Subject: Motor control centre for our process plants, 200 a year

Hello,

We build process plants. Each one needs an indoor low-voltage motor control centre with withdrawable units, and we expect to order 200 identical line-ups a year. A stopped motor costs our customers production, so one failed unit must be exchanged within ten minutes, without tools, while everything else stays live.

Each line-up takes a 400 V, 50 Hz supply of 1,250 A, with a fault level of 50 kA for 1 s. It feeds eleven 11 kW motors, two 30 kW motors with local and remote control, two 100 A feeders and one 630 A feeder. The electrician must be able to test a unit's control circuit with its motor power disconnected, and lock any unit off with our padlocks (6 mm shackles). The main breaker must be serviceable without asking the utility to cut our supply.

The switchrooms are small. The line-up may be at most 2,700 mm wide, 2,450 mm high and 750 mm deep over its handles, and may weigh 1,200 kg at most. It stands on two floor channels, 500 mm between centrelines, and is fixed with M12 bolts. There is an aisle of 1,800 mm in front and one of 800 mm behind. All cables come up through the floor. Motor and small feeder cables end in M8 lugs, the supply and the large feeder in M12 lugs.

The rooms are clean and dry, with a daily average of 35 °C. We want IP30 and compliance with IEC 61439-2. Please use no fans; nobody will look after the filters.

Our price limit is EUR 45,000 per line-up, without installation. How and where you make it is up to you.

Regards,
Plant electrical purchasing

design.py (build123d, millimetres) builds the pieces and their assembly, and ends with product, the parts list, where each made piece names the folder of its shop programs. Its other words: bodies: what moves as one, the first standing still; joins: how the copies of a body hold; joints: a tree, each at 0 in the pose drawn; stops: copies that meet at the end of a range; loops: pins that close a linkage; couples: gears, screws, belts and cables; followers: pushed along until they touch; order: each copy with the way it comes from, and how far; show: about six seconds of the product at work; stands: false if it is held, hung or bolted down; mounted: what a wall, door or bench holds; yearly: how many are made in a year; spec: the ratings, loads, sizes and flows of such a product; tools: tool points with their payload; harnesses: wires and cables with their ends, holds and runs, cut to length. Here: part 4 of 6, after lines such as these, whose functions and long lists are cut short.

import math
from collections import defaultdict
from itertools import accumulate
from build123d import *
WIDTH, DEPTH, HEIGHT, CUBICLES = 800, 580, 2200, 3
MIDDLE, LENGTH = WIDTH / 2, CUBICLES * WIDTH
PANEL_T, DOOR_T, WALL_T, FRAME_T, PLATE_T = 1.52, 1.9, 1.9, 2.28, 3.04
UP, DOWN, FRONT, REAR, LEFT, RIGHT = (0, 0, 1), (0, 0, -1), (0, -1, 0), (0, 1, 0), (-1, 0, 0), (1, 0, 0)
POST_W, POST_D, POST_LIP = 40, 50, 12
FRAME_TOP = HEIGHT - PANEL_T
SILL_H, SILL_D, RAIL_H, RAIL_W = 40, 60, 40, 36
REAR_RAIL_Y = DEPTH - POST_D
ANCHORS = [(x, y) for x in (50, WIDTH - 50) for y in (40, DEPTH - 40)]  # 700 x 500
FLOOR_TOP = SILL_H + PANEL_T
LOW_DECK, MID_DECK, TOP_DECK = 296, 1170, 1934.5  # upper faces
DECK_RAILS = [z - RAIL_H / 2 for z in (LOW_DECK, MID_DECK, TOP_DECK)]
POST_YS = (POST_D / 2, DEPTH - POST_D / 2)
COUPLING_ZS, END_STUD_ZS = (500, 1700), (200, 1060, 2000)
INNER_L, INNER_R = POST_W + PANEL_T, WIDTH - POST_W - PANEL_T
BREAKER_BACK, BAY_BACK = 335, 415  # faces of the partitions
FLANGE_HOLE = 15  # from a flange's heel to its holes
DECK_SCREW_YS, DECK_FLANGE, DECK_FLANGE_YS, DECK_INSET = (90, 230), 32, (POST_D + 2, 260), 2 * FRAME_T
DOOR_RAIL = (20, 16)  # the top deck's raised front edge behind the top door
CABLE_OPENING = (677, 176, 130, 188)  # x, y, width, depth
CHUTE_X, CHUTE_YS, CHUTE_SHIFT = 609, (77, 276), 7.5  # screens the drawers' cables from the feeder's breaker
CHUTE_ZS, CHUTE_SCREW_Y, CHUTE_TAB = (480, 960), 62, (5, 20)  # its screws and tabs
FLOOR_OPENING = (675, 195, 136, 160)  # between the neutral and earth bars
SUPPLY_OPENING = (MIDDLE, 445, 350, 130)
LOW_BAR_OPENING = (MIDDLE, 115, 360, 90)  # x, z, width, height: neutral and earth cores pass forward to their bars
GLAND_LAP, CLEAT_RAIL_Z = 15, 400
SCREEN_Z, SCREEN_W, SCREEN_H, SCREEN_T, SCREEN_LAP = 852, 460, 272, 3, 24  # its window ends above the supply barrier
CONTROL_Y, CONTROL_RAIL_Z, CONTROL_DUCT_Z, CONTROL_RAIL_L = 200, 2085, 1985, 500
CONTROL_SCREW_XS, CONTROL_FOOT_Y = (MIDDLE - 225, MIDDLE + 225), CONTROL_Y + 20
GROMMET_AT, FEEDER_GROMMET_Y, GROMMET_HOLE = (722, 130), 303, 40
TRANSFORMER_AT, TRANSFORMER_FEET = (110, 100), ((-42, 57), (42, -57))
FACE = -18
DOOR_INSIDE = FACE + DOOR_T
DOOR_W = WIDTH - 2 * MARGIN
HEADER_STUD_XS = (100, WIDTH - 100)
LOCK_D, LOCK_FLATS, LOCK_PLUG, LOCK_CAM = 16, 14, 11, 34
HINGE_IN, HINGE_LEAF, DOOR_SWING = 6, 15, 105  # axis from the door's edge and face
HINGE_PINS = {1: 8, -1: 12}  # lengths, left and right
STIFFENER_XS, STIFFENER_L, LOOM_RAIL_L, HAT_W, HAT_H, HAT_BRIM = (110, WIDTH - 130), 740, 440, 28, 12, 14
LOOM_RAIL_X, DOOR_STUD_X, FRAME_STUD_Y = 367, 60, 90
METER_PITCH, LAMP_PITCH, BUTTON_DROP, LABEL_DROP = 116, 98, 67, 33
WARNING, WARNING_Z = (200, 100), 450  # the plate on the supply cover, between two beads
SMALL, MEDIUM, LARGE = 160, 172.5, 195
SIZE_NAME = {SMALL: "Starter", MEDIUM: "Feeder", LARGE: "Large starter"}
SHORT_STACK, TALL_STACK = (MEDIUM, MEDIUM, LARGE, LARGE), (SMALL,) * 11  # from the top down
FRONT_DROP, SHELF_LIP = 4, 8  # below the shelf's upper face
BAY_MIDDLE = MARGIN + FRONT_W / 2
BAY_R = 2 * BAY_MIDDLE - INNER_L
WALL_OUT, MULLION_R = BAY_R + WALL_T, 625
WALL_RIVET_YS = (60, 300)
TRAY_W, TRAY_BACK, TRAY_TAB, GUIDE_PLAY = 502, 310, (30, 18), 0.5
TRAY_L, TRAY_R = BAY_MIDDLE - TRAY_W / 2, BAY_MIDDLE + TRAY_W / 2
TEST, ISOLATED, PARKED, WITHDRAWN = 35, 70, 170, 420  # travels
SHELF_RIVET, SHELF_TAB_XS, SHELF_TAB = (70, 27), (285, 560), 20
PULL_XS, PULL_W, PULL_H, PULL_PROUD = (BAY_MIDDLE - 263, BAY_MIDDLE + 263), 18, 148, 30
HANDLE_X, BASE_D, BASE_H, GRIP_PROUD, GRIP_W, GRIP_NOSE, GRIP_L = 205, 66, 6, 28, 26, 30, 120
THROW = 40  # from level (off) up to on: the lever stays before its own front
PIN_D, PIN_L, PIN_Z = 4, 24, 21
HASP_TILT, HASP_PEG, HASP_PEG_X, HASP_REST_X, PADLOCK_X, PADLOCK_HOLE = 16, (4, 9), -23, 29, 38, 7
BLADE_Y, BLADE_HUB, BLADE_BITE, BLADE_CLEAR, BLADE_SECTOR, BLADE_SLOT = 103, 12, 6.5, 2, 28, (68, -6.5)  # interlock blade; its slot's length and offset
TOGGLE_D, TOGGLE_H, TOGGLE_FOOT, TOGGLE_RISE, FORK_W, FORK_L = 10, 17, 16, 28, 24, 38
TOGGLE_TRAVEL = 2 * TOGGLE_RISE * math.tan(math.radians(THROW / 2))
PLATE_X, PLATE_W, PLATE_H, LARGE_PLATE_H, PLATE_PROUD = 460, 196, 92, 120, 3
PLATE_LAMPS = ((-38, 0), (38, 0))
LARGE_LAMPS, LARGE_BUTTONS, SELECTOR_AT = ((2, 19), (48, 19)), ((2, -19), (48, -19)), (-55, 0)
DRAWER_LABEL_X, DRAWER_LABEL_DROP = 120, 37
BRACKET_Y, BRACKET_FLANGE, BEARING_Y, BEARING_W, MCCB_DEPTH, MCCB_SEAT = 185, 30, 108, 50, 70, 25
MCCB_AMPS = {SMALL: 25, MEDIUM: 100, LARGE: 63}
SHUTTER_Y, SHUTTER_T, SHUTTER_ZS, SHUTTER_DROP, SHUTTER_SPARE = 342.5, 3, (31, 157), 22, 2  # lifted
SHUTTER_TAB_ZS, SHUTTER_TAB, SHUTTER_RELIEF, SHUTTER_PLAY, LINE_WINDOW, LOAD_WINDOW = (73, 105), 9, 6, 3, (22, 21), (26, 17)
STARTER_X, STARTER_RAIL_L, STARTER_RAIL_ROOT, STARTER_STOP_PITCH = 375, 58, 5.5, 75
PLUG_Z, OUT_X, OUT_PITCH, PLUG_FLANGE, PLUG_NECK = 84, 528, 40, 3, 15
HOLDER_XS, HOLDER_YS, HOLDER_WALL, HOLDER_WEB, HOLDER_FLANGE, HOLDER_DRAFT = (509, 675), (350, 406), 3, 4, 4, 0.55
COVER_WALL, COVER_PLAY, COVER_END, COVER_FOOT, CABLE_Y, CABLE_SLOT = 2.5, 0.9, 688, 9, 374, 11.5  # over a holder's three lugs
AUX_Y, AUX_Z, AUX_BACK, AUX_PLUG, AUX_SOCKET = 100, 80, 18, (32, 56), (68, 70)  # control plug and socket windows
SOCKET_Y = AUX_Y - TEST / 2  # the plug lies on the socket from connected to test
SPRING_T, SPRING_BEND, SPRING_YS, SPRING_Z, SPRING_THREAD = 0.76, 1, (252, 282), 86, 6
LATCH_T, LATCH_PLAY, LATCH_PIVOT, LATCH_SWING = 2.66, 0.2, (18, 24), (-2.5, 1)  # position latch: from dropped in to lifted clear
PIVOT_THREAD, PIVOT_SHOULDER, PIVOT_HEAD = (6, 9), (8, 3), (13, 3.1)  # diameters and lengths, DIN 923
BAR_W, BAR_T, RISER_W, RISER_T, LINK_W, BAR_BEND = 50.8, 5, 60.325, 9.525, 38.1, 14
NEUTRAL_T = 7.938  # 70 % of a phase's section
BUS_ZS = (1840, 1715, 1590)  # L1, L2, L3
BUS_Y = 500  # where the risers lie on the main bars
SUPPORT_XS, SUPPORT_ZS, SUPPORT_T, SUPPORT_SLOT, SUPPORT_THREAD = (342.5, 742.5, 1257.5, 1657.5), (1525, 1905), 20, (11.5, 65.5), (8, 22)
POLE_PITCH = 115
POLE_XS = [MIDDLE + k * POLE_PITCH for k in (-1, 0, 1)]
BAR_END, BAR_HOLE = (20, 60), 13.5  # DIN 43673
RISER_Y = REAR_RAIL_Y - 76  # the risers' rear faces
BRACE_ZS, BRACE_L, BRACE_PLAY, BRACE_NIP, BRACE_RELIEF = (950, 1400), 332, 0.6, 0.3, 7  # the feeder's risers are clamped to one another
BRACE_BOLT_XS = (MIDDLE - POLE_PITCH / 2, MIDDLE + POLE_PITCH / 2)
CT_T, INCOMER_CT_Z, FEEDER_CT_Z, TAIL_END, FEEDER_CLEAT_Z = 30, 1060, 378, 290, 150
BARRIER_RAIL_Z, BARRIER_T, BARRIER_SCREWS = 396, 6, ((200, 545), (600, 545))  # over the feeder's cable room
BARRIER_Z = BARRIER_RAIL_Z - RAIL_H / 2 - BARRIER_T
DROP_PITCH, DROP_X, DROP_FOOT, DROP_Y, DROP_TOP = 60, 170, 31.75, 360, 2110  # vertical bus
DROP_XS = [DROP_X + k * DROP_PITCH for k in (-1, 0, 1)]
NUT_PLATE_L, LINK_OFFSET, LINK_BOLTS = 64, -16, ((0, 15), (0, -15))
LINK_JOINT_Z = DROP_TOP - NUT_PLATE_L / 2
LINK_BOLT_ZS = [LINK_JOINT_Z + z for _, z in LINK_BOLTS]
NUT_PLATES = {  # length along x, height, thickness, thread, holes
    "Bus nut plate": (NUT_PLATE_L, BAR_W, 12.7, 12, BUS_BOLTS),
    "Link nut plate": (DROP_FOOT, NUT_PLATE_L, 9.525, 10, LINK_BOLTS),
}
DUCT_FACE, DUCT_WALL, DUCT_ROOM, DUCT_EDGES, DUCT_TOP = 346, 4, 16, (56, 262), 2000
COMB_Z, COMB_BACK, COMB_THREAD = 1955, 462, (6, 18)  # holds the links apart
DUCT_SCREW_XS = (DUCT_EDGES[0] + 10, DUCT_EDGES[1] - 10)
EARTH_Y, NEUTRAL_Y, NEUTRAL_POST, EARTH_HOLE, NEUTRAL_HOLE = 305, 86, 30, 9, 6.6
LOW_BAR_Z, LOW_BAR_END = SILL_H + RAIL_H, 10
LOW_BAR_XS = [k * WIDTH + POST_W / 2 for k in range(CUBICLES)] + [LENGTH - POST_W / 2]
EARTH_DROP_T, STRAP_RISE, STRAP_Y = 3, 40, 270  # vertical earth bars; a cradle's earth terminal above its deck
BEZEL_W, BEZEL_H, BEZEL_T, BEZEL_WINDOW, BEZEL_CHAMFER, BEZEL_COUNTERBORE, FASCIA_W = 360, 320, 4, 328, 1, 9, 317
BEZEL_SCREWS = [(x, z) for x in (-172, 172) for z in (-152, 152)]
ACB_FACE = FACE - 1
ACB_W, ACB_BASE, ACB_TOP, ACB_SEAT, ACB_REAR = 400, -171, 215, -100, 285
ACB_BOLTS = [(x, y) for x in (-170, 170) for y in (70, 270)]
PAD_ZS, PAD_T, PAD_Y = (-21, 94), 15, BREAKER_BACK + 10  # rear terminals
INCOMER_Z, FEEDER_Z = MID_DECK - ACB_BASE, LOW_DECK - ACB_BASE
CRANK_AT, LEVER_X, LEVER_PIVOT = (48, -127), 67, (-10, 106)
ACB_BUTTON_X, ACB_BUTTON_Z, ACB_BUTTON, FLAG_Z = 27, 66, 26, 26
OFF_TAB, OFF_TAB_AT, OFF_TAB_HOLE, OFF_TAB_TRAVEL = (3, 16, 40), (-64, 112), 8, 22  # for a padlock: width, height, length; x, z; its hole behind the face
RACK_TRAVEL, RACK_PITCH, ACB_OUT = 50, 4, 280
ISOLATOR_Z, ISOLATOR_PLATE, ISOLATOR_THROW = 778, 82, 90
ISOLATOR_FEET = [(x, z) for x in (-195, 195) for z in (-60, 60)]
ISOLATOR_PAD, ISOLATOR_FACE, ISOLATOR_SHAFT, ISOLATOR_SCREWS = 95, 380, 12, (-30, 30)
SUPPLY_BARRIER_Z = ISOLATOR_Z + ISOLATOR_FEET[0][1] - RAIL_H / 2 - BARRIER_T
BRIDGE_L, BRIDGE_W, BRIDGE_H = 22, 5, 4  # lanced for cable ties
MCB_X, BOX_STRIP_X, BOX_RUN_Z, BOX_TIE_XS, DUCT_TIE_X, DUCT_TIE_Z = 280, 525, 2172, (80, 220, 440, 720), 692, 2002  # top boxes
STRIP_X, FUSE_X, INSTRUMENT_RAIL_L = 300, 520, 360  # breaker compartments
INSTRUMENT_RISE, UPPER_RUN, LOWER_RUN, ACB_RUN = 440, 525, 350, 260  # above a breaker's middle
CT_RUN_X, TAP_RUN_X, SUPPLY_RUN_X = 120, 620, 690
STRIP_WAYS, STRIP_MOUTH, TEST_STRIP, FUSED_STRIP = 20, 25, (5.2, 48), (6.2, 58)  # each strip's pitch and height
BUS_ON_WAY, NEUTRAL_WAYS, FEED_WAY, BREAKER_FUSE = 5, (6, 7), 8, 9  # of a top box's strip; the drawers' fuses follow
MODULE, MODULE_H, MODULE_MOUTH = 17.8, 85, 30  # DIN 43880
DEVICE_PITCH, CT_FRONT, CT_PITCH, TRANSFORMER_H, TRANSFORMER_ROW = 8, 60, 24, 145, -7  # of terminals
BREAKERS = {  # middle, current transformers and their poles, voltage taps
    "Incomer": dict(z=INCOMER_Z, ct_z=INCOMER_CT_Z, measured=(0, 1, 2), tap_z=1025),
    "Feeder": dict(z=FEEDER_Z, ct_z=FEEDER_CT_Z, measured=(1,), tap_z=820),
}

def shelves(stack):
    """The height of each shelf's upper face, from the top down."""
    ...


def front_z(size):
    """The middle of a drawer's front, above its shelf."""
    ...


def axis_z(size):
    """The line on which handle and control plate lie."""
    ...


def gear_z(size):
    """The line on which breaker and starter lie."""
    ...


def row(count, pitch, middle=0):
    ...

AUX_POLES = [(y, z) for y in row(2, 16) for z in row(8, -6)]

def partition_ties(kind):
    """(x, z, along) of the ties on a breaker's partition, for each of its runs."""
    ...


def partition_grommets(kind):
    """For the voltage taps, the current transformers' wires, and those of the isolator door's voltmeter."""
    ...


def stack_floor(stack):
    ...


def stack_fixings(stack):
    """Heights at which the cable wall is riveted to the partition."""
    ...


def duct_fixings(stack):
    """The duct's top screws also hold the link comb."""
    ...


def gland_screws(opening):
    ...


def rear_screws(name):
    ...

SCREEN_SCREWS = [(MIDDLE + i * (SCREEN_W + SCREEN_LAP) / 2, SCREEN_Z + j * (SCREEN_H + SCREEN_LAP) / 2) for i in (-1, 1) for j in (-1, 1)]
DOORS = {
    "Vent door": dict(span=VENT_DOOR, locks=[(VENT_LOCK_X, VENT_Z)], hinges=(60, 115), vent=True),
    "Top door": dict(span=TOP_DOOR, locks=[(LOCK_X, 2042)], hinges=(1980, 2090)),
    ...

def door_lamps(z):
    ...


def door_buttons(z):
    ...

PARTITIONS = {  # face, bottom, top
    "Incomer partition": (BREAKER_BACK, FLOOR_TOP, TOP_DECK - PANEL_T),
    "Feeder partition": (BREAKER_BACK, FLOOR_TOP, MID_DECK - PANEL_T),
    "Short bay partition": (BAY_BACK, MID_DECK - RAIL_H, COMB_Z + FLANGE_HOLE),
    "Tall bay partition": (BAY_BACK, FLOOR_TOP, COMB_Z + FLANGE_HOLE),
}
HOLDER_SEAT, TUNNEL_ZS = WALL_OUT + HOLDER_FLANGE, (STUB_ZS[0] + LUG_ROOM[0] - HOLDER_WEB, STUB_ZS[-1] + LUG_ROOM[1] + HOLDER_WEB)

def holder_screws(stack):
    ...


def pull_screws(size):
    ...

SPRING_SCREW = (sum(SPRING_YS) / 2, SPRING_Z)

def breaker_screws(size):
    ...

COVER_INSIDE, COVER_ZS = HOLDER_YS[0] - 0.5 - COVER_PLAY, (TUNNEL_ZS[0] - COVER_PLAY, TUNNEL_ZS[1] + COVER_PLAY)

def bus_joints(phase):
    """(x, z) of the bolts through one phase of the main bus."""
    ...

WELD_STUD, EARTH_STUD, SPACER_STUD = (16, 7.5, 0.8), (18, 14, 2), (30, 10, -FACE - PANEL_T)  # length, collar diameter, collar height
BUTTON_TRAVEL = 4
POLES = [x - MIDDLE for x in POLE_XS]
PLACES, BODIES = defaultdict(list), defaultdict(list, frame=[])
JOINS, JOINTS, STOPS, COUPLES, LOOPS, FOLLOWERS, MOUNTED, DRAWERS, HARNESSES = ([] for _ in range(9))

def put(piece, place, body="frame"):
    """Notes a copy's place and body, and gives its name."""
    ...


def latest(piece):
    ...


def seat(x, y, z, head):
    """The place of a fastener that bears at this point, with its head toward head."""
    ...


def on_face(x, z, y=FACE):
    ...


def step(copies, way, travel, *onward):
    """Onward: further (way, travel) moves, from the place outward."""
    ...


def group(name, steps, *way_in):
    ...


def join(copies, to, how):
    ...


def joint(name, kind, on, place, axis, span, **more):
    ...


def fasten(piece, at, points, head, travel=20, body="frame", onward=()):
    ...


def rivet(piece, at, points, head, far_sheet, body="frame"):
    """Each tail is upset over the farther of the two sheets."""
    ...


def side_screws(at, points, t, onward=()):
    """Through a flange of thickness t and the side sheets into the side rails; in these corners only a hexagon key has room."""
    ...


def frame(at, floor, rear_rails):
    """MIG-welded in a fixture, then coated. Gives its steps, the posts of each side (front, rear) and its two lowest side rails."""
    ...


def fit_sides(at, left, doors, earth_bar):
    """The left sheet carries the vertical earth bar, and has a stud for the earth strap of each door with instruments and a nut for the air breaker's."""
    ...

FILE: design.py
def fit_partition(at, name, sides=()):
    """A bay's partition is lowered in. A breaker's comes with its rail of fuses and terminals, its grommets and its core plate, before the side sheets."""
    (y, bottom, top), wall, kind = PARTITIONS[name], put(name, at), name.split()[0]
    screws = side_screws(at, [(y + FLANGE_HOLE, z) for z in DECK_RAILS if bottom < z < top], WALL_T)
    if kind not in BREAKERS:
        return [step(wall, UP, HEIGHT), *screws]
    rail, *gear = (put(piece, at * on_face(x, BREAKERS[kind]["z"] + INSTRUMENT_RISE, y)) for piece, x in (("Instrument rail", MIDDLE), ("Test terminals", STRIP_X), ("Fuse holder", FUSE_X)))
    join(rail, wall, "weld")  # spot-welded
    join(gear, rail, "snap")
    grommets = fasten("Partition grommet", at, [(x, y, z) for x, z in partition_grommets(kind)], FRONT)
    join(grommets["put"], wall, "snap")
    back = y + WALL_T + PLATE_T
    cores = [step(put("Core gland plate", at * on_face(0, 0, back)), REAR, 20), fasten("Panel screw", at, [(x, back, z) for x, z in gland_screws(LOW_BAR_OPENING)], REAR)]
    return [*group(name + " with gear", [{"put": [wall]}, step(rail, FRONT, 20), step(gear, FRONT, 50), grommets, *cores], FRONT, DEPTH), *sides, *screws]


def tap_screws(at, kind):
    return fasten("Frame screw", at, [(x, RISER_Y - RISER_T, BREAKERS[kind]["tap_z"]) for x in POLE_XS], FRONT)


def fit_deck(at, name, z, t, onward=()):
    return [step(put(name, at * Pos(0, 0, z)), FRONT, DEPTH), *side_screws(at, [(y, z - RAIL_H / 2) for y in DECK_SCREW_YS], t, onward)]


def fit_gland_plate(at, name, opening, *onward):
    return [step(put(name, at * Pos(0, 0, FLOOR_TOP)), UP, RAIL_H + 5, *onward), fasten("Panel screw", at, [(x, y, FLOOR_TOP + PLATE_T) for x, y in gland_screws(opening)], UP)]


def fit_cable_wall(at, kind, stack):
    """The wall gets its stub holders, their covers and the shutters on the bench; moved to the left, it sets the shutters' other ends into the side sheet."""
    wall = put(kind + " cable wall", at)
    steps = [{"put": [wall]}]
    for z in shelves(stack):
        here = at * Pos(0, 0, z + PLUG_Z)
        holder, stubs = put("Stub holder", here), [put("Outgoing stub", here * Pos(0, 0, k * OUT_PITCH)) for k in (1, 0, -1)]
        for stub in stubs:
            join(holder, stub, "overmould")
        steps += group(holder + " with stubs", [{"put": stubs}, step(holder, LEFT, HOLDER_XS[1] - HOLDER_XS[0])], RIGHT, 90)
        name = f"shutter {len(PLACES['Shutter']) + 1}"
        shutter = put("Shutter", at * Pos(0, 0, z), name)
        joint(name, "slide", "frame", here * Pos(BAY_MIDDLE, SHUTTER_Y, 0), UP, [-SHUTTER_DROP, SHUTTER_SPARE])
        STOPS.extend({"joint": name, "at": end, "between": [shutter, wall]} for end in (-SHUTTER_DROP, SHUTTER_SPARE))
        steps += [step(shutter, LEFT, 20), step(put("Terminal cover", here), FRONT, 80)]
    steps.append(fasten("Side screw", at, [(HOLDER_SEAT + COVER_WALL * (y < COVER_INSIDE), y, z) for y, z in holder_screws(stack)], RIGHT, 100))
    return group(wall + " with contacts", steps, RIGHT, SHUTTER_TAB - SHUTTER_PLAY + EARTH_DROP_T + 0.5, (FRONT, DEPTH))


def fit_bay(at, kind, stack, floor):
    """Bus duct, cable wall and shelves of a drawer stack, with its vertical bus."""
    levels, duct_face = shelves(stack), BAY_BACK - DUCT_WALL
    steps = [step(put(kind + " bus duct", at), FRONT, DEPTH),
             fasten("Sheet screw", at, [(x, duct_face, z) for x in DUCT_SCREW_XS for z in duct_fixings(stack)[:-1]], FRONT),
             step(put("Link comb", at * Pos(0, 0, COMB_Z)), REAR, 200), fasten("Comb screw", at, [(x, duct_face, COMB_Z) for x in DUCT_SCREW_XS], FRONT, 30),
             *fit_cable_wall(at, kind, stack)]
    wall, sockets = latest(kind + " cable wall"), [put("Control socket", at * Plane((BAY_R, SOCKET_Y, z + AUX_Z), FRONT, LEFT).location) for z in levels]
    join(sockets, wall, "snap")
    steps += [rivet("Partition rivet", at, [(BAY_R + FLANGE_HOLE, BAY_BACK - WALL_T, z) for z in stack_fixings(stack)], FRONT, latest(kind + " bay partition")),
              rivet("Wall rivet", at, [(WALL_OUT - FLANGE_HOLE, y, stack_floor(stack) + WALL_T) for y in WALL_RIVET_YS], UP, latest(floor)),
              *fit_deck(at, "Top deck", TOP_DECK, PANEL_T),
              rivet("Wall rivet", at, [(BAY_R + FLANGE_HOLE, y, TOP_DECK) for y in WALL_RIVET_YS], UP, wall),
              step(sockets, LEFT, 30), step([put("Shelf", at * Pos(0, 0, z)) for z in levels], FRONT, DEPTH),
              rivet("Wall rivet", at, [(BAY_R - PANEL_T, SHELF_RIVET[0], z + SHELF_RIVET[1]) for z in levels], LEFT, wall)]
    bolts, back = [(x + LINK_OFFSET, z) for x in DROP_XS for z in LINK_BOLT_ZS], DROP_Y + BAR_W
    return steps + [step([put(kind + " vertical bar", at * Pos(x, 0, 0)) for x in DROP_XS], UP, HEIGHT),
                    step([put(f"Bus link L{k + 1}", at * Pos(x + LINK_OFFSET, 0, 0)) for k, x in enumerate(DROP_XS)], UP, 700),
                    step([put("Link nut plate", at * Pos(x + LINK_OFFSET, back + RISER_T, LINK_JOINT_Z)) for x in DROP_XS], UP, 200),
                    fasten("Link bolt", at, [(x, back - BAR_T, z) for x, z in bolts], FRONT, 40)]


def fit_grommet(place, deck):
    join(put("Grommet", place), latest(deck), "snap")
    return step(latest("Grommet"), UP, 20)


def fit_control_box(at, transformer=False):
    rail = put("Control rail", at * on_face(MIDDLE, CONTROL_RAIL_Z, CONTROL_Y))
    gear = [put(piece, at * on_face(x, CONTROL_RAIL_Z, CONTROL_Y)) for piece, x in [("Miniature breaker", MCB_X)] * transformer + [("Terminal strip", BOX_STRIP_X)]]
    join(gear, rail, "snap")
    duct, cover = (put(piece, at * on_face(MIDDLE, CONTROL_DUCT_Z, CONTROL_Y)) for piece in ("Wire duct", "Duct cover"))
    join(cover, duct, "snap")
    steps = [{"put": [put("Control panel", at)]},
             step([rail, duct], FRONT, 50),
             step(gear, FRONT, 50),
             fasten("Panel screw", at, [(x, CONTROL_Y - 1.5, CONTROL_DUCT_Z) for x in CONTROL_SCREW_XS], FRONT)]
    join(rail, latest("Control panel"), "weld")  # spot-welded
    steps = group("panel of " + rail, steps, UP, 300)
    steps += [fasten("Panel screw", at, [(x, CONTROL_FOOT_Y, TOP_DECK + PANEL_T) for x in CONTROL_SCREW_XS], UP, 300),
              fit_grommet(at * Pos(*GROMMET_AT, TOP_DECK), "Top deck")]
    if transformer:
        foot = at * Pos(*TRANSFORMER_AT, TOP_DECK)
        steps += [step(put("Control transformer", foot), UP, DOOR_RAIL[1] + 4, (FRONT, 300)), fasten("Sheet screw", foot, [(x, y, 2) for x, y in TRANSFORMER_FEET], UP, 130, onward=[(FRONT, 300)])]
    return steps


def fit_acb(at, name, z, door):
    """A draw-out air circuit breaker in its cradle, bolted to the deck."""
    here, carriage, breaker = at * Pos(MIDDLE, 0, z), name + " racking", name + " breaker"
    cradle, back, pads, panel = (put("ACB " + part, here) for part in ("cradle", "back wall", "terminals", "racking panel"))
    screw, sled = put("ACB racking screw", here, name + " crank"), put("ACB carriage", here, carriage)
    fascia, *rest = (put("ACB " + part, here, breaker) for part in ("fascia", "clusters", "trip unit", "settings cover", "name plate", "contact flag", "rating plate"))
    lever = put("ACB lever", here, name + " lever")
    joint(carriage, "slide", "frame", here, FRONT, [0, RACK_TRAVEL], holds_by=[screw, sled])
    joint(name + " crank", "hinge", "frame", here * Pos(CRANK_AT[0], 0, CRANK_AT[1]), FRONT, None)
    COUPLES.append({"follows": name + " crank", "drive": carriage, "ratio": 360 / RACK_PITCH, "between": [screw, sled], "unit": True})
    STOPS.extend([{"joint": carriage, "at": 0, "between": [sled, back]}, {"joint": carriage, "at": RACK_TRAVEL, "between": [sled, panel]}])
    joint(breaker, "slide", carriage, here, FRONT, [0, ACB_OUT], comes_out=True, after={**unlocked(door), door: DOOR_SWING, carriage: RACK_TRAVEL})
    joint(name + " lever", "hinge", breaker, here * Pos(LEVER_X, *LEVER_PIVOT), LEFT, [0, 60], holds_by=[lever, fascia])
    for word, x in (("off", -ACB_BUTTON_X), ("on", ACB_BUTTON_X)):
        rest.append(put(f"ACB {word} button", here * Pos(x, 0, 0), f"{name} {word}"))
        joint(f"{name} {word}", "slide", breaker, here * Pos(x, ACB_FACE, ACB_BUTTON_Z), REAR, [0, BUTTON_TRAVEL], holds_by=[rest[-1], fascia])
    rest.append(put("ACB padlock tab", here, name + " padlock tab"))
    joint(name + " padlock tab", "slide", breaker, here * Pos(OFF_TAB_AT[0], ACB_FACE, OFF_TAB_AT[1]), FRONT, [0, OFF_TAB_TRAVEL], holds_by=[rest[-1], fascia])
    return [step([cradle, back, pads, panel, screw, sled, fascia, lever, *rest], FRONT, DEPTH),
            fasten("Link bolt", here, [(x, y, ACB_BASE - FRAME_T) for x, y in ACB_BOLTS], DOWN, 100)]


def pad_bolts(at, z):
    """Brought in from the rear, between the bars."""
    return [fasten("Bus bolt", at, [(x, PAD_Y + y, z + pad + head[2] * (PAD_T / 2 + RISER_T)) for x in POLE_XS for y in BAR_END], head, 40,
                   onward=((RIGHT, POLE_PITCH / 2), (back, 40), (REAR, 300))) for pad, head, back in zip(PAD_ZS, (DOWN, UP), (UP, DOWN))]


def tails(at, piece, kind):
    """The three bars under a breaker, and the current transformers on its measured poles."""
    ct_z, measured = BREAKERS[kind]["ct_z"], BREAKERS[kind]["measured"]
    bars = [put(piece, at * Pos(x, 0, 0)) for x in POLE_XS]
    cts = [put("Current transformer", at * Pos(POLE_XS[k], RISER_Y - RISER_T / 2, ct_z)) for k in measured]
    for ct, k in zip(cts, measured):
        join(ct, bars[k], "clamp")
    return bars, cts


def unlocked(door):
    return {f"{door} lock {k + 1}": 90 for k in range(len(DOORS[door.rstrip(" 123").capitalize()]["locks"]))}


def pilot_devices(at, body, lamps, buttons, y, t):
    """Lamps and push buttons, as (colour, x, z), in a panel t thick whose face lies at y."""
    heads, steps = [put(colour + " lamp", at * on_face(x, z, y), body) for colour, x, z in lamps], []
    for colour, x, z in buttons:
        here, name = at * on_face(x, z, y), f"{body} {colour.lower()} button"
        pair = [put("Button body", here, body), put(colour + " button", here, name)]
        joint(name, "slide", body, here, REAR, [0, BUTTON_TRAVEL], holds_by=pair)
        steps.append(step(pair, FRONT, 70))
    return [*steps, step(heads, FRONT, 70), step([put("Ring nut", at * on_face(x, z, y + t), body) for _, x, z in lamps + buttons], REAR, 60)]


def coloured(colours, points, x=0, z=0):
    return [(colour, x + u, z + v) for colour, (u, v) in zip(colours, points)]


def hang_door(at, piece, name, posts):
    door = DOORS[piece]
    hand, side, post = (-1, "Right", posts[1][0]) if door.get("cable") else (1, "Left", posts[0][0])
    axis = at * Pos(MIDDLE - hand * (DOOR_W / 2 - HINGE_IN), FACE + HINGE_IN, 0)
    leaf = put(piece, at, name)
    pins = [put(side + " frame leaf", axis * Pos(0, 0, z)) for z in door["hinges"]]
    welded = [put(side + " door leaf", axis * Pos(0, 0, z), name) for z in door["hinges"]]
    if "meters" in door:
        stud = at * seat(DOOR_STUD_X, DOOR_INSIDE, door["earth"], REAR)
        welded.append(put("Loom rail", at * Pos(LOOM_RAIL_X, DOOR_INSIDE, door["loom"][0]) * Rot(0, 90, 0), name))  # spot-welded
        welded += [put("Door stiffener", at * Pos(x, DOOR_INSIDE, sum(door["span"]) / 2), name) for x in STIFFENER_XS]  # spot-welded
        welded.append(put("Earth stud", stud, name))
    join(pins, post, "weld")
    join(welded, leaf, "weld")
    joint(name, "hinge", "frame", axis * Pos(0, 0, sum(door["span"]) / 2), (0, 0, -hand), [0, DOOR_SWING], after=unlocked(name))
    STOPS.append({"joint": name, "at": DOOR_SWING, "between": [leaf, pins[0]]})
    steps = [{"put": [leaf]}, step(welded, REAR, 30)]
    for lock, (x, z) in zip(unlocked(name), door["locks"]):
        here = at * on_face(x, z) * Rot(0, 0, 90 - 90 * hand)
        pair = [put("Lock barrel", here, name), put("Lock cam", here, lock)]
        joint(lock, "hinge", name, here, (0, -hand, 0), [0, 90], holds_by=pair)
        steps += [step(pair[0], FRONT, 40), step(put("Lock nut", here, name), REAR, 40), step(pair[1], REAR, 50)]
    if "meters" in door:
        steps.append(step(put("Flange nut M6", stud * Pos(0, 0, EARTH_STUD[2]), name), REAR, 20))
    for kind, face, key in (("Meter", "Meter dial", "meters"), ("Voltmeter", "Voltmeter display", "displays")):
        for x, z in door.get(key, ()):
            pair = [put(part, at * on_face(x, z), name) for part in (kind, face)]
            join(pair[0], leaf, "snap")
            steps.append(step(pair, FRONT, 90))
    last = []
    if "breaker" in door:
        lamps, buttons = coloured(("Yellow", "Green", "Red"), door_lamps(door["lamps"])), coloured(("Green", "Red"), door_buttons(door["lamps"]))
        labels = [put("Label plate", at * on_face(x, z - LABEL_DROP), name) for _, x, z in lamps + buttons]
        join(labels, leaf, "glue")
        steps += [*pilot_devices(at, name, lamps, buttons, FACE, DOOR_T), step(labels, FRONT, 10)]
        bezel, seal = (put(part, at * on_face(MIDDLE, door["breaker"]), name) for part in ("Breaker bezel", "Bezel seal"))
        join(seal, bezel, "glue")
        last = [*group(bezel + " with seal", [{"put": [bezel]}, step(seal, REAR, 10)], FRONT, 20),
                fasten("Bezel screw", at, [(MIDDLE + x, FACE - BEZEL_T / 2, door["breaker"] + z) for x, z in BEZEL_SCREWS], FRONT, body=name)]
    if door.get("isolator"):
        here = at * on_face(MIDDLE, ISOLATOR_Z)
        unit = [put("Isolator handle plate", here, name), put("Isolator grip", here, "isolator handle"), put("Isolator hasp", here, "isolator handle")]
        joint("isolator handle", "hinge", name, here, REAR, [0, ISOLATOR_THROW], holds_by=unit[:2])
        through_deck = ((RIGHT, CABLE_OPENING[0] - MIDDLE), (UP, 600), (FRONT, 300))
        last = [step(unit, FRONT, 50), fasten("Handle screw", at, [(MIDDLE + k, DOOR_INSIDE, ISOLATOR_Z + k) for k in ISOLATOR_SCREWS], REAR, CABLE_OPENING[1], name, through_deck)]
    keeper = MULLION_R if door.get("cable") else WIDTH - POST_W
    bite = LOCK_CAM - abs(keeper - door["locks"][0][0])
    return pins, [*group(name, steps, UP, HINGE_PINS[hand] + 0.5, ((-hand, 0, 0), bite + 0.5), (FRONT, 120)), *last]


def drawer(at, name, size):
    """Builds one drawer on the bench."""
    kind, middle, turns = SIZE_NAME[size], axis_z(size), name + " handle"
    tray, bracket, front = (put(f"{kind} {part}", at, name) for part in ("tray", "bracket", "front"))
    joint(name, "slide", "frame", at * Pos(BAY_MIDDLE, 0, middle), FRONT, [0, WITHDRAWN], comes_out=True)
    FOLLOWERS.append({"joint": f"shutter {len(DRAWERS) + 1}", "between": [f"Shutter-{len(DRAWERS) + 1}", tray], "toward": -1})
    join(bracket, tray, "weld")  # spot-welded along its foot, and at both edges of its tongue next to the knee
    steps = [{"put": [tray]}, step(bracket, UP, size)]
    if size != MEDIUM:
        starter = put("Contactor " + ("65 A" if size == LARGE else "25 A"), at * on_face(STARTER_X, gear_z(size), BRACKET_Y) * Rot(0, 0, 90), name)
        join(starter, bracket, "snap")
        steps.append(step(starter, FRONT, 100))
    here, throws = at * on_face(HANDLE_X, gear_z(size), BRACKET_Y), name + " toggle"
    mccb = [put(f"{part} {MCCB_AMPS[size]} A", here, body) for part, body in (("Drawer breaker", name), ("Breaker toggle", throws))]
    shaft, blade = put("Handle shaft", at * on_face(HANDLE_X, middle), turns), put(kind + " blade", at * on_face(HANDLE_X, middle, BLADE_Y), turns)
    stem = at * Pos(HANDLE_X + TOGGLE_TRAVEL / 2, BLADE_Y + PLATE_T / 2, gear_z(size))
    joint(turns, "hinge", name, at * on_face(HANDLE_X, middle), FRONT, [0, THROW], holds_by=mccb)
    joint(throws, "slide", name, stem, LEFT, [0, TOGGLE_TRAVEL], holds_by=mccb)
    LOOPS.append({"between": [turns, throws], "at": tuple(stem.position), "axis": FRONT, "type": "slot", "along": Vector(TOGGLE_TRAVEL / 2, 0, TOGGLE_RISE).normalized()})
    join(blade, shaft, "weld")
    steps += [step(mccb, UP, size), fasten("Breaker screw", at, [(x, BRACKET_Y - MCCB_SEAT, z) for x, z in breaker_screws(size)], FRONT, 60, name),
              *group(name + " shaft", [{"put": [shaft]}, step(blade, REAR, 20)], FRONT, 150)]
    control, spring = put("Control plug", at * Plane((TRAY_R, AUX_Y, AUX_Z), REAR, RIGHT).location, name), put("Earth spring", at, name)
    join(control, tray, "snap")
    steps += [step(control, RIGHT, 30), step(spring, LEFT, 30), fasten("Spring screw", at, [(TRAY_L - SPRING_T, *SPRING_SCREW)], LEFT, 30, name)]
    latch = put("Position latch", at, name + " latch")
    joint(name + " latch", "hinge", name, at * Pos(TRAY_L - PIVOT_SHOULDER[1] / 2, *LATCH_PIVOT), RIGHT, list(LATCH_SWING), after={name: ISOLATED}, holds_by="hand")
    steps += [step(latch, LEFT, 30), fasten("Latch screw", at, [(TRAY_L, *LATCH_PIVOT)], LEFT, 30, name)]
    for piece, pitch, here in (("Line plug", DROP_PITCH, Pos(DROP_X, TRAY_BACK, PLUG_Z)), ("Load plug", OUT_PITCH, Pos(OUT_X, TRAY_BACK, PLUG_Z) * Rot(0, 90, 0))):
        plug = put(piece, at * here, name)
        contacts = [put("Plug contact", at * here * Pos(k * pitch, 0, 0), name) for k in (-1, 0, 1)]
        join(plug, tray, "snap")
        join(contacts, plug, "snap")
        steps += [step(plug, REAR, 40), step(contacts, REAR, 80)]  # each contact follows its welded lead through the plug

    here, open_tray, locks = at * on_face(HANDLE_X, middle), BODIES[name][-1], name + " hasp"
    base, grip, hasp = put("Handle base", here, name), put("Handle grip", here, turns), put("Handle hasp", here, locks)
    pin = fasten("Grip pin", at, [(HANDLE_X, FACE - PIN_Z, middle + PIN_L / 2)], UP, 30, turns)
    for pinned in (grip, shaft):
        join(pin["put"], pinned, "press")
    joint(locks, "hinge", turns, here * Pos(0, 0, PIN_Z), DOWN, [0, HASP_TILT], holds_by=[*pin["put"], hasp])
    STOPS.extend({"joint": turns, "at": end, "between": [grip, base]} for end in (0, THROW))
    STOPS.extend({"joint": locks, "at": end, "between": [hasp, stop]} for end, stop in ((0, grip), (HASP_TILT, front)))
    plate = put("Large control plate" if size == LARGE else "Control plate", at * on_face(PLATE_X, middle), name)
    label = put("Label plate", at * on_face(DRAWER_LABEL_X, size - FRONT_DROP - DRAWER_LABEL_DROP), name)
    join(plate, front, "snap")
    join(label, front, "glue")
    pulls, bars = ([put(piece, at * on_face(x, front_z(size)), name) for x in PULL_XS] for piece in ("Pull handle", "Pull bar"))
    for bar, pull in zip(bars, pulls):
        join(bar, pull, "glue")
    steps += [step(front, FRONT, 40),
              step([base, plate, label], FRONT, 40),
              *group(name + " pulls", [{"put": pulls}, step(bars, RIGHT, 30)], FRONT, 40),
              fasten("Pull screw", at, [(x, DOOR_INSIDE + PANEL_T, z) for x, z in pull_screws(size)], REAR, body=name),
              step(grip, FRONT, 40), step(hasp, FRONT, 30), pin]
    lamps, buttons = (coloured(("Green", "Red"), points, PLATE_X, middle) for points in ((LARGE_LAMPS, LARGE_BUTTONS) if size == LARGE else (PLATE_LAMPS, ())))
    steps += pilot_devices(at, name, lamps, buttons, FACE - PLATE_PROUD, PLATE_PROUD)
    if size == LARGE:
        here = at * on_face(PLATE_X + SELECTOR_AT[0], middle, FACE - PLATE_PROUD)
        pair = [put("Selector plate", here, name), put("Selector knob", here, name + " selector")]
        joint(name + " selector", "hinge", name, here, REAR, [-60, 60], holds_by=pair)
        steps += [step(pair, FRONT, 30), step(put("Selector body", here, name), REAR, 22)]
    DRAWERS.append((name, at.position, size, open_tray, BODIES[name][-1]))
    return {"group": name, "steps": steps}


def incomer_inside(at, sides):
    here = at * Pos(MIDDLE, 0, ISOLATOR_Z)
    unit = [put("Isolator", here), put("Isolator shaft", here, "isolator"), put("Isolator pads", here)]
    joint("isolator", "hinge", "frame", here * Pos(0, ISOLATOR_FACE, 0), REAR, [0, ISOLATOR_THROW], holds_by=unit[:2])
    COUPLES.append({"follows": "isolator", "drive": "isolator handle", "ratio": 1, "between": [unit[1], "Isolator grip-1"]})  # fork on the square shaft
    bars, cts = tails(at, "Isolator riser", "Incomer")
    return [*fit_gland_plate(at, "Supply gland plate", SUPPLY_OPENING),
            step(unit, FRONT, DEPTH), fasten("Frame screw", here, [(x, REAR_RAIL_Y - 3, z) for x, z in ISOLATOR_FEET], FRONT),
            *group("Isolator risers", [{"put": bars}, step(cts, DOWN, 250)], FRONT, DEPTH), tap_screws(at, "Incomer"),
            fasten("Bus bolt", here, [(x, RISER_Y - RISER_T, ISOLATOR_PAD + z) for x in POLES for z in BAR_END], FRONT, 45),
            step([put(f"Incomer riser L{k + 1}", at * Pos(x, 0, 0)) for k, x in enumerate(POLE_XS)], FRONT, DEPTH),
            *fit_partition(at, "Incomer partition", sides), *fit_deck(at, "Breaker deck", MID_DECK, FRAME_T),
            *fit_acb(at, "incomer", INCOMER_Z, "incomer door"), *pad_bolts(at, INCOMER_Z),
            *fit_deck(at, "Top deck", TOP_DECK, PANEL_T),
            step(put("Isolator screen", at * Pos(0, BREAKER_BACK, 0)), FRONT, DEPTH),
            fasten("Panel screw", at, [(x, BREAKER_BACK - SCREEN_T, z) for x, z in SCREEN_SCREWS], FRONT)]

def feeder_inside(at, sides):
    bars, cts = tails(at, "Feeder tail", "Feeder")
    return [*fit_gland_plate(at, "Supply gland plate", SUPPLY_OPENING),
            step([put("Riser comb", at * Pos(0, 0, z)) for z in BRACE_ZS], FRONT, DEPTH),
            step([put(f"Feeder riser L{k + 1}", at * Pos(x, 0, 0)) for k, x in enumerate(POLE_XS)], FRONT, DEPTH),
            step(bars, FRONT, DEPTH), tap_screws(at, "Feeder"),
            step([put("Riser clamp", at * Pos(0, 0, z)) for z in BRACE_ZS], FRONT, DEPTH),
            fasten("Clamp bolt", at, [(x, REAR_RAIL_Y + FRAME_T, z) for x in BRACE_BOLT_XS for z in BRACE_ZS], REAR, 130),
            *fit_partition(at, "Feeder partition", sides), *fit_partition(at, "Short bay partition"),
            *fit_gland_plate(at, "Cable gland plate", FLOOR_OPENING), *fit_deck(at, "Breaker deck", LOW_DECK, FRAME_T),
            *fit_acb(at, "feeder", FEEDER_Z, "feeder door"), *pad_bolts(at, FEEDER_Z),
            step(cts, DOWN, 130, (REAR, 300)), *fit_deck(at, "Middle deck", MID_DECK, PANEL_T, ((DOWN, 40), (FRONT, DEPTH))), *fit_bay(at, "Short", SHORT_STACK, "Middle deck"),
            fit_grommet(at * Pos(SUPPLY_RUN_X, FEEDER_GROMMET_Y, MID_DECK), "Middle deck")]


def fit_barrier(at, name, z, drop):
    """Brought in from the rear, below the copper, and lifted over it."""
    return [step(put(name, at * Pos(0, 0, z)), DOWN, drop, (REAR, 300)), fasten("Side screw", at, [(x, y, z) for x, y in BARRIER_SCREWS], DOWN)]


def through_bars():
    """Main, neutral and earth bars, slid in from the right through the coupled cubicles."""
    at, bolts, plate_y = Pos(0, 0, 0), [point for phase in range(3) for point in bus_joints(phase)], BUS_Y - RISER_T - NUT_PLATES["Bus nut plate"][2]
    return [step([put("Bus support", Pos(x, 0, 0)) for x in SUPPORT_XS], FRONT, 10),
            fasten("Frame bolt", at, [(x, REAR_RAIL_Y + FRAME_T, z) for x in SUPPORT_XS for z in SUPPORT_ZS], REAR, 50),
            step([put(f"Main bar L{k + 1}", Pos(0, BUS_Y, 0)) for k in range(3)], RIGHT, LENGTH),
            step([put("Bus nut plate", Pos(k * WIDTH + x, plate_y, z)) for k in (0, 1) for x, z in zip(POLE_XS, BUS_ZS)], FRONT, 10, (UP, 700)),
            fasten("Bus bolt", at, [(x, BUS_Y + RISER_T, z) for x, z in bolts], REAR, 80),
            fasten("Bus nut", at, [(x, BUS_Y - RISER_T, z) for x, z in bolts if x % WIDTH < DROP_XS[-1]], FRONT, onward=[(DOWN, 500), (REAR, 200)]),
            step([put("Earth bar", Pos(0, EARTH_Y, LOW_BAR_Z)), put("Neutral bar", Pos(0, NEUTRAL_Y, LOW_BAR_Z + NEUTRAL_POST))], RIGHT, LENGTH),
            fasten("Neutral bar bolt", at, [(x, NEUTRAL_Y, LOW_BAR_Z + NEUTRAL_POST + NEUTRAL_T) for x in LOW_BAR_XS], UP, onward=((REAR, 50), (DOWN, 35), (RIGHT, 80), (FRONT, 250))),
            fasten("Frame bolt", at, [(x, EARTH_Y, LOW_BAR_Z + BAR_T + EARTH_DROP_T * (x % WIDTH < MIDDLE)) for x in LOW_BAR_XS], UP, 25)]


def headers():
    steps = []
    for k in range(CUBICLES):
        at, z = Pos(k * WIDTH, 0, 0), FRAME_TOP - SILL_H / 2
        header, studs = put("Header", at * Pos(0, 0, HEIGHT)), fasten("Header stud", at, [(x, FACE + PANEL_T, z) for x in HEADER_STUD_XS], REAR)
        join(studs["put"], header, "weld")
        steps += [*group(header + " with studs", [{"put": [header]}, studs], FRONT, 40),
                  fasten("Flange nut M6", at, [(x, FRAME_T, z) for x in HEADER_STUD_XS], REAR, SILL_D + 10, onward=[(UP, SILL_H)])]
    return steps


def end_panels():
    steps = []
    for x, inward, outward in ((0, RIGHT, LEFT), (LENGTH, LEFT, RIGHT)):
        at, points = Pos(x, 0, 0), [(y, z) for y in POST_YS for z in END_STUD_ZS]
        panel, studs = put("End panel", Pos(x or -DOOR_T, 0, 0)), fasten("Weld stud", at, [(0, y, z) for y, z in points], inward)
        join(studs["put"], panel, "weld")
        steps += [*group(panel + " with studs", [{"put": [panel]}, studs], outward, 40),
                  *(fasten("Flange nut M6", at, [(inward[0] * FRAME_T, y, z) for z in END_STUD_ZS], inward, 60, onward=[(out, 100)]) for y, out in zip(POST_YS, (FRONT, REAR)))]
    return steps


def lineup():
    """The order of assembly of the whole switchboard."""
    layouts = [("Incomer floor", [CLEAT_RAIL_Z, *(ISOLATOR_Z + z for x, z in ISOLATOR_FEET if x > 0)], "Incomer side", (), ("Isolator door", "Incomer door")),
               ("Feeder floor", (FEEDER_CLEAT_Z, BARRIER_RAIL_Z, *BRACE_ZS), "Short bay side", SHORT_STACK, ("Feeder door", "Short cable door")),
               ("Drawer floor", (), "Tall bay side", TALL_STACK, ("Tall cable door",))]
    frames, insides, boxes, chute, doors, drawers, shell = ([] for _ in range(7))
    for k, (floor, rear_rails, side, stack, own_doors) in enumerate(layouts):
        at = Pos(k * WIDTH, 0, 0)
        steps, posts, low_rails = frame(at, floor, rear_rails)
        for piece in ("Vent door", *own_doors, "Top door"):
            pins, hanging = hang_door(at, piece, piece.lower() + ("" if piece in own_doors else f" {k + 1}"), posts)
            steps.append(step(pins, FRONT, 20))
            doors += hanging
        for x, rail in zip([x for x in LOW_BAR_XS if x // WIDTH == k], low_rails):
            here = Pos(x, 0, LOW_BAR_Z)
            nut = fasten("Frame nut", here, [(0, EARTH_Y, -FRAME_T)], DOWN, 15)
            join(nut["put"], rail, "weld")
            steps += [nut, fasten("Neutral insulator", here, [(0, NEUTRAL_Y, 0)], UP), fasten("Neutral bolt", here, [(0, NEUTRAL_Y, -FRAME_T)], DOWN, 15)]
        if k + 1 < CUBICLES:
            for y, post in zip(POST_YS, posts[1]):
                steps.append(fasten("Frame nut", at, [(WIDTH - FRAME_T, y, z) for z in COUPLING_ZS], LEFT, 70))
                join(steps[-1]["put"], post, "weld")
        frames += group(f"frame {k + 1}", steps, RIGHT, 100)
        if k:
            frames.append(fasten("Frame bolt", at, [(FRAME_T, y, z) for y in POST_YS for z in COUPLING_ZS], RIGHT, 70))
        sides = fit_sides(at, side, own_doors, "Vertical earth bar" if stack else "Incomer earth bar")
        if stack == TALL_STACK:
            insides += sides + fit_partition(at, "Tall bay partition") + fit_bay(at, "Tall", stack, floor) + fit_gland_plate(at, "Cable gland plate", FLOOR_OPENING, (REAR, 10), (RIGHT, 250))
        else:
            insides += feeder_inside(at, sides) if stack else incomer_inside(at, sides)
        boxes += fit_control_box(at, transformer=not stack)
        for size, z in zip(stack, shelves(stack)):
            drawers.append(drawer(at * Pos(0, 0, z), f"drawer {len(drawers) + 1}", size))
        panels = ("Rear panel",)
        if stack == SHORT_STACK:
            chute += [step(put("Cable chute", at), LEFT, CHUTE_SHIFT, (FRONT, DEPTH)), fasten("Panel screw", at, [(INNER_R - PANEL_T, CHUTE_SCREW_Y, z) for z in CHUTE_ZS], LEFT)]
            shell += fit_barrier(at, "Tail barrier", BARRIER_Z, BARRIER_Z + BARRIER_T + 1 - TAIL_END)
            panels = ("Cable cover", "Feeder rear panel")
        elif not stack:
            shell += fit_barrier(at, "Supply barrier", SUPPLY_BARRIER_Z, 120)
            panels = ("Supply cover", "Incomer rear panel")
        for panel in panels:
            shell += [step(put(panel, at * Pos(0, DEPTH, 0)), REAR, 40), fasten("Frame screw", at, [(x, DEPTH + PANEL_T, z) for x, z in rear_screws(panel)], REAR)]
        if not stack:
            join(put("Warning plate", at * Plane((MIDDLE, DEPTH + PANEL_T, WARNING_Z), LEFT, REAR).location), latest("Supply cover"), "glue")
            shell.append(step(latest("Warning plate"), REAR, 10))
        shell += [step(put("Roof", at * Pos(0, 0, FRAME_TOP)), UP, 40), fasten("Roof bolt", at, [(x, y, HEIGHT) for x, y in ANCHORS], UP, 30)]
    boxes.append(step([f"Duct cover-{k + 1}" for k in range(CUBICLES)], FRONT, 8, (RIGHT, 30), (FRONT, 250)))
    drawers.append(step(["@" + built["group"] for built in drawers], FRONT, WITHDRAWN + 20))
    return frames + insides + through_bars() + boxes + chute + end_panels() + doors + headers() + drawers + shell


ORDER = lineup()


# ---------------------------------------------------------------- wiring
# Main supply, 3 x 400 V, 1250 A: the installer's cables, isolator, incoming breaker, main bus; from there the feeder breaker
#   (set to 630 A) and two vertical buses (1000 A). All in copper bar.
# Measuring supply U1 to U3, 400 V, fused at 4 A aM: "voltage taps" from the bars to each breaker's fuses F, and on by the "cubicle" loom to test terminals X.
#   It reaches the voltmeters V by the "door loom", and transformer T1 and the voltmeter PV by "Incomer cubicle". PV reads the
#   isolator's load side: it shows that the board is cut off, and says nothing of the installer's cables.
# Control supply, 230 V, 630 VA (2.7 A), one side earthed: "Control bus" from T1 to the miniature breaker Q1 (D3). It carries 2.5 A at
#   most: 15 drawers at 0.1 A, the doors' lamps and one breaker coil. In each top box's strip XT a fuse F 2 A serves the air breaker,
#   and a fuse F 1 A each drawer, with a wire of its own in the "cubicle" loom to its socket XS; a fuse clears a fault before Q1 unlatches.
#   The second and third strips are fed through a volt-free contact of the incoming breaker (BUS ON), so that all starters drop out when it opens.
# Current circuits, 5 A: transformers TA to the test terminals by the "cubicle" loom, with the star point earthed at way 4, and on
#   to the ammeters A by the "door loom".
# Air breakers QF: button S1 works the closing coil and S2 the shunt trip (0.9 A each, for a moment); their auxiliary contacts light
#   H1 (spring charged), H2 (open) and H3 (closed). Each cradle, and each door with instruments, has an "earth strap".
# Drawers: "power" carries 22 A (11 kW), 56 A (30 kW) or 100 A (feeders) from the vertical bus to the outgoing stubs, where the
#   installer's cables begin. "control" takes 230 V from the side plug to coil, overload contact, lamps, buttons and selector.

LIVE, RETURN, VOLTS, AMPS, EARTH = "1.5 mm2 flex red", "1.5 mm2 flex blue", "1.5 mm2 flex black", "2.5 mm2 flex grey", "2.5 mm2 flex green-yellow"
PHASES = ("brown", "black", "grey")
THIN, THICK = 4, 8.5  # from what it is tied to, to the middle of a bundle
LEAD, STUB = {"ferrule": 5, "ring": 11, "weld": 2}, 22  # a wire's end, and the straight behind it
BEFORE, BEHIND = BREAKER_BACK - 5.5, BREAKER_BACK + WALL_T + 5  # where bundles lie on a partition
WIRED = latest("Grommet")  # the fixed wiring follows the last top box
SIGNALS = ("CLOSE", "TRIP", "CHARGED", "OPEN", "CLOSED")  # ways 16 to 20 of a breaker's test terminals


def toward(point, way, far):
    return tuple(part + far * step for part, step in zip(point, way))


class Harness:
    """One entry of HARNESSES; its points are given from the origin of a cubicle or drawer."""

    def __init__(self, name, origin, after, body=None):
        self.origin, self.body, self.ends, self.holds, self.runs, self.wires, self.starts = Vector(origin), body, {}, {}, [], [], {}
        HARNESSES.append({"name": name, "after": after, "ends": self.ends, "holds": self.holds, "runs": self.runs, "wires": self.wires})

    def nearest(self, piece, point):
        """The copy of a piece that stands nearest, in the same drawer or cubicle."""
        point, places = self.origin + point, {f"{piece}-{k}": place.position for k, place in enumerate(PLACES[piece], 1)}
        own = [name for name, at in places.items() if (name in BODIES[self.body] if self.body else at.X // WIDTH == point.X // WIDTH)]
        return min(own, key=lambda name: (places[name] - point).length)

    def end(self, name, piece, pins, out, by="ferrule", **more):
        """Pins: the terminals' mouths, by name, or as a list from pin 1 on."""
        pins = pins if isinstance(pins, dict) else dict(enumerate(pins, 1))
        middle = sum(map(Vector, pins.values()), Vector()) / len(pins)
        several = {"row": (middle - Vector(pins[min(pins)])).normalized(), "pins": {str(pin): self.origin + point for pin, point in pins.items()}} if len(pins) > 1 else {}
        self.ends[name] = {"on": self.nearest(piece, middle), "by": by, "at": self.origin + middle, "out": out, **several, **more}
        self.starts[name] = toward(middle, out, LEAD[by.split()[0]])
        return name

    def hold(self, point, along, piece=None):
        """A cable tie on a piece, or a loose breakout."""
        name = f"{'t' if piece else 'y'}{len(self.holds) + 1}"
        self.holds[name] = {**({"tie": self.nearest(piece, point)} if piece else {}), "at": self.origin + point, "along": along}
        self.starts[name] = point
        return name

    def run(self, *via, radius=7, length=0, **more):
        """Ends and holds in turn, with the corners round which the wires are dressed; a free loop has a length of its own."""
        steps, path = [via[0]], [Vector(self.starts[via[0]])]
        for stop in via[1:]:
            path.append(Vector(self.starts.get(stop, stop)))
            if stop in self.starts:
                legs = [b - a for a, b in zip(path, path[1:])]
                turns = [math.radians(a.get_angle(b)) for a, b in zip(legs, legs[1:])]
                dressed = sum(leg.length for leg in legs) - radius * sum(2 * math.tan(turn / 2) - turn for turn in turns)
                steps += [length or math.ceil(2 * dressed + len(turns)) / 2, *(self.origin + corner for corner in path[1:-1]), stop]
                path = path[-1:]
        self.runs.append({"via": steps, "dressed": not length, **more})

    def knee(self, end):
        return Vector(toward(self.starts[end], self.ends[end]["out"], STUB))

    def fork(self, trunk, along, *ends, last=False):
        """Where the wires to some ends leave a trunk through that point: the trunk's next stops. At its last device the trunk itself turns off."""
        foot, branches = Vector(toward(trunk, along, (self.knee(ends[0]) - trunk).dot(Vector(along)))), []
        for end in ends:
            knee, out = self.knee(end), Vector(self.ends[end]["out"])
            ahead = (foot - knee).dot(out)
            corners = [foot - out * ahead, knee] if ahead < -STUB else [knee + out * ahead if ahead > 0 and (knee + out * ahead - foot).length > STUB else knee]
            branches.append([*map(tuple, corners), end])
        onward = branches.pop() if last else []
        stop = self.hold(tuple(foot), along) if branches else tuple(foot)
        for branch in branches:
            self.run(stop, *branch)
        return [stop, *onward]

    def trunk(self, ties, along, piece, ends, goes_on=False):
        """The stops of a straight trunk: its ties on a piece, and a fork to each end or to several that lie abreast."""
        forks, stops = {}, []
        for at, end in sorted((self.knee(end).dot(Vector(along)), end) for end in ends):
            forks.setdefault(next((near for near in forks if at - near < STUB / 2), at), []).append(end)
        marks = {Vector(tie).dot(Vector(along)): tie for tie in ties}
        for at in sorted({*forks, *(at for at in marks if goes_on or at < max(forks))}):
            stops += self.fork(ties[0], along, *forks[at], last=at == max(forks) and not goes_on) if at in forks else [self.hold(marks[at], along, piece)]
        return stops

    def wire(self, net, size, amps, *pins):
        """One wire, or a chain of them with twin ferrules."""
        self.wires.extend([net, a, b, size, amps] for a, b in zip(pins, pins[1:]))


def module_pins(x, y, z, poles, side):
    return [(pole, y - MODULE_MOUTH, z + side[2] * MODULE_H / 2) for pole in row(poles, MODULE, x)]


def strip_pins(x, y, z, ways, side, strip=TEST_STRIP):
    pitch, height = strip
    return {way: (row(STRIP_WAYS, pitch, x)[way - 1], y - STRIP_MOUTH, z + side[2] * height / 2) for way in ways}


def box_strip_end(loom, name, ways, side, x=0):
    return loom.end(name, "Terminal strip", strip_pins(x + BOX_STRIP_X, CONTROL_Y, CONTROL_RAIL_Z, ways, side, FUSED_STRIP), side)


def device_pins(x, y, z, count, pitch=DEVICE_PITCH):
    return [(pin, y, z) for pin in row(count, pitch, x)]


def connector_pins(x, y, shelf, poles):
    return {pole: (x, y + AUX_POLES[pole - 1][0], shelf + AUX_Z + AUX_POLES[pole - 1][1]) for pole in poles}


def on_partition(loom, kind, run, y, *ends):
    ties = partition_ties(kind)[run]
    return loom.trunk([(x, y, z) for x, z, _ in ties], ties[0][2], kind + " partition", ends, goes_on=True)


def through_grommet(x, z):
    return (x, BEHIND + 22, z), (x, BEFORE - 22, z)


def control_bus():
    """The transformer's leads, its 230 V to the miniature breaker, and the feed over the top rails to the other cubicles' fuses."""
    loom, y = Harness("Control bus", (0, 0, 0), WIRED), CONTROL_Y - BRIDGE_H - 5
    pins = device_pins(TRANSFORMER_AT[0], TRANSFORMER_AT[1] + TRANSFORMER_ROW, TOP_DECK + TRANSFORMER_H, 6)
    via = [loom.end("T1", "Control transformer", pins, UP), (TRANSFORMER_AT[0], pins[0][1], BOX_RUN_Z), (TRANSFORMER_AT[0], y, BOX_RUN_Z)]
    neutral = NEUTRAL_WAYS[0]
    devices = [loom.end("Q1", "Miniature breaker", module_pins(MCB_X, CONTROL_Y, CONTROL_RAIL_Z, 2, UP), UP), box_strip_end(loom, "X1", (1, 2, 3, 4, BUS_ON_WAY, neutral), UP),
               *(box_strip_end(loom, f"X{k + 1}", (neutral, FEED_WAY), UP, k * WIDTH) for k in range(1, CUBICLES))]
    loom.run(*via, *loom.trunk([(k * WIDTH + x, y, BOX_RUN_Z) for k in range(CUBICLES) for x in BOX_TIE_XS][1:], RIGHT, "Control panel", devices))
    loom.wire("U1", VOLTS, 1.6, "X1.3", "T1.1")
    loom.wire("U2", VOLTS, 1.6, "X1.4", "T1.2")
    loom.wire("230V", LIVE, 2.5, "T1.3", "Q1.1")
    loom.wire("0V", RETURN, 2.5, "T1.4", "Q1.2")
    loom.wire("BUS ON", LIVE, 2.45, f"X1.{BUS_ON_WAY}", f"X2.{FEED_WAY}", f"X3.{FEED_WAY}")
    loom.wire("N", RETURN, 2.45, *(f"X{k + 1}.{neutral}" for k in range(CUBICLES)))
    loom.wire("PE", EARTH, 0, "T1.5", "X1.1")  # the secondary's 0 V
    loom.wire("PE", EARTH, 0, "T1.6", "X1.2")  # the core


def voltage_taps(kind, origin):
    """Short-circuit-proof leads from the three bars to the fuses, on a way of their own."""
    loom, z, tap_z = Harness(kind + " voltage taps", origin, WIRED), BREAKERS[kind]["z"], BREAKERS[kind]["tap_z"]
    ties, face = on_partition(loom, kind, "tap", BEHIND), RISER_Y - RISER_T
    fuses = loom.end("F", "Fuse holder", module_pins(FUSE_X, BREAKER_BACK, z + INSTRUMENT_RISE, 3, UP), UP)
    loom.run(*ties, (TAP_RUN_X, BEHIND, tap_z), *on_partition(loom, kind, "tap riser", BEHIND), *through_grommet(TAP_RUN_X, z + UPPER_RUN),
             (FUSE_X, BREAKER_BACK - MODULE_MOUTH, z + UPPER_RUN), fuses, cover="sleeve")
    for k, (x, tie, colour) in enumerate(zip(POLE_XS, ties, PHASES), 1):
        lug = loom.end(f"L{k}", "Isolator riser" if kind == "Incomer" else f"Feeder riser L{k}", [(x, face, tap_z)], DOWN, "ring M5", row=FRONT)
        loom.run(lug, (x, face - 4, tap_z - 35), (x, BEHIND, tap_z), tie, cover="sleeve")
        loom.wire(f"L{k}", "2.5 mm2 silicone " + colour, 1.7, lug + ".1", f"F.{k}")
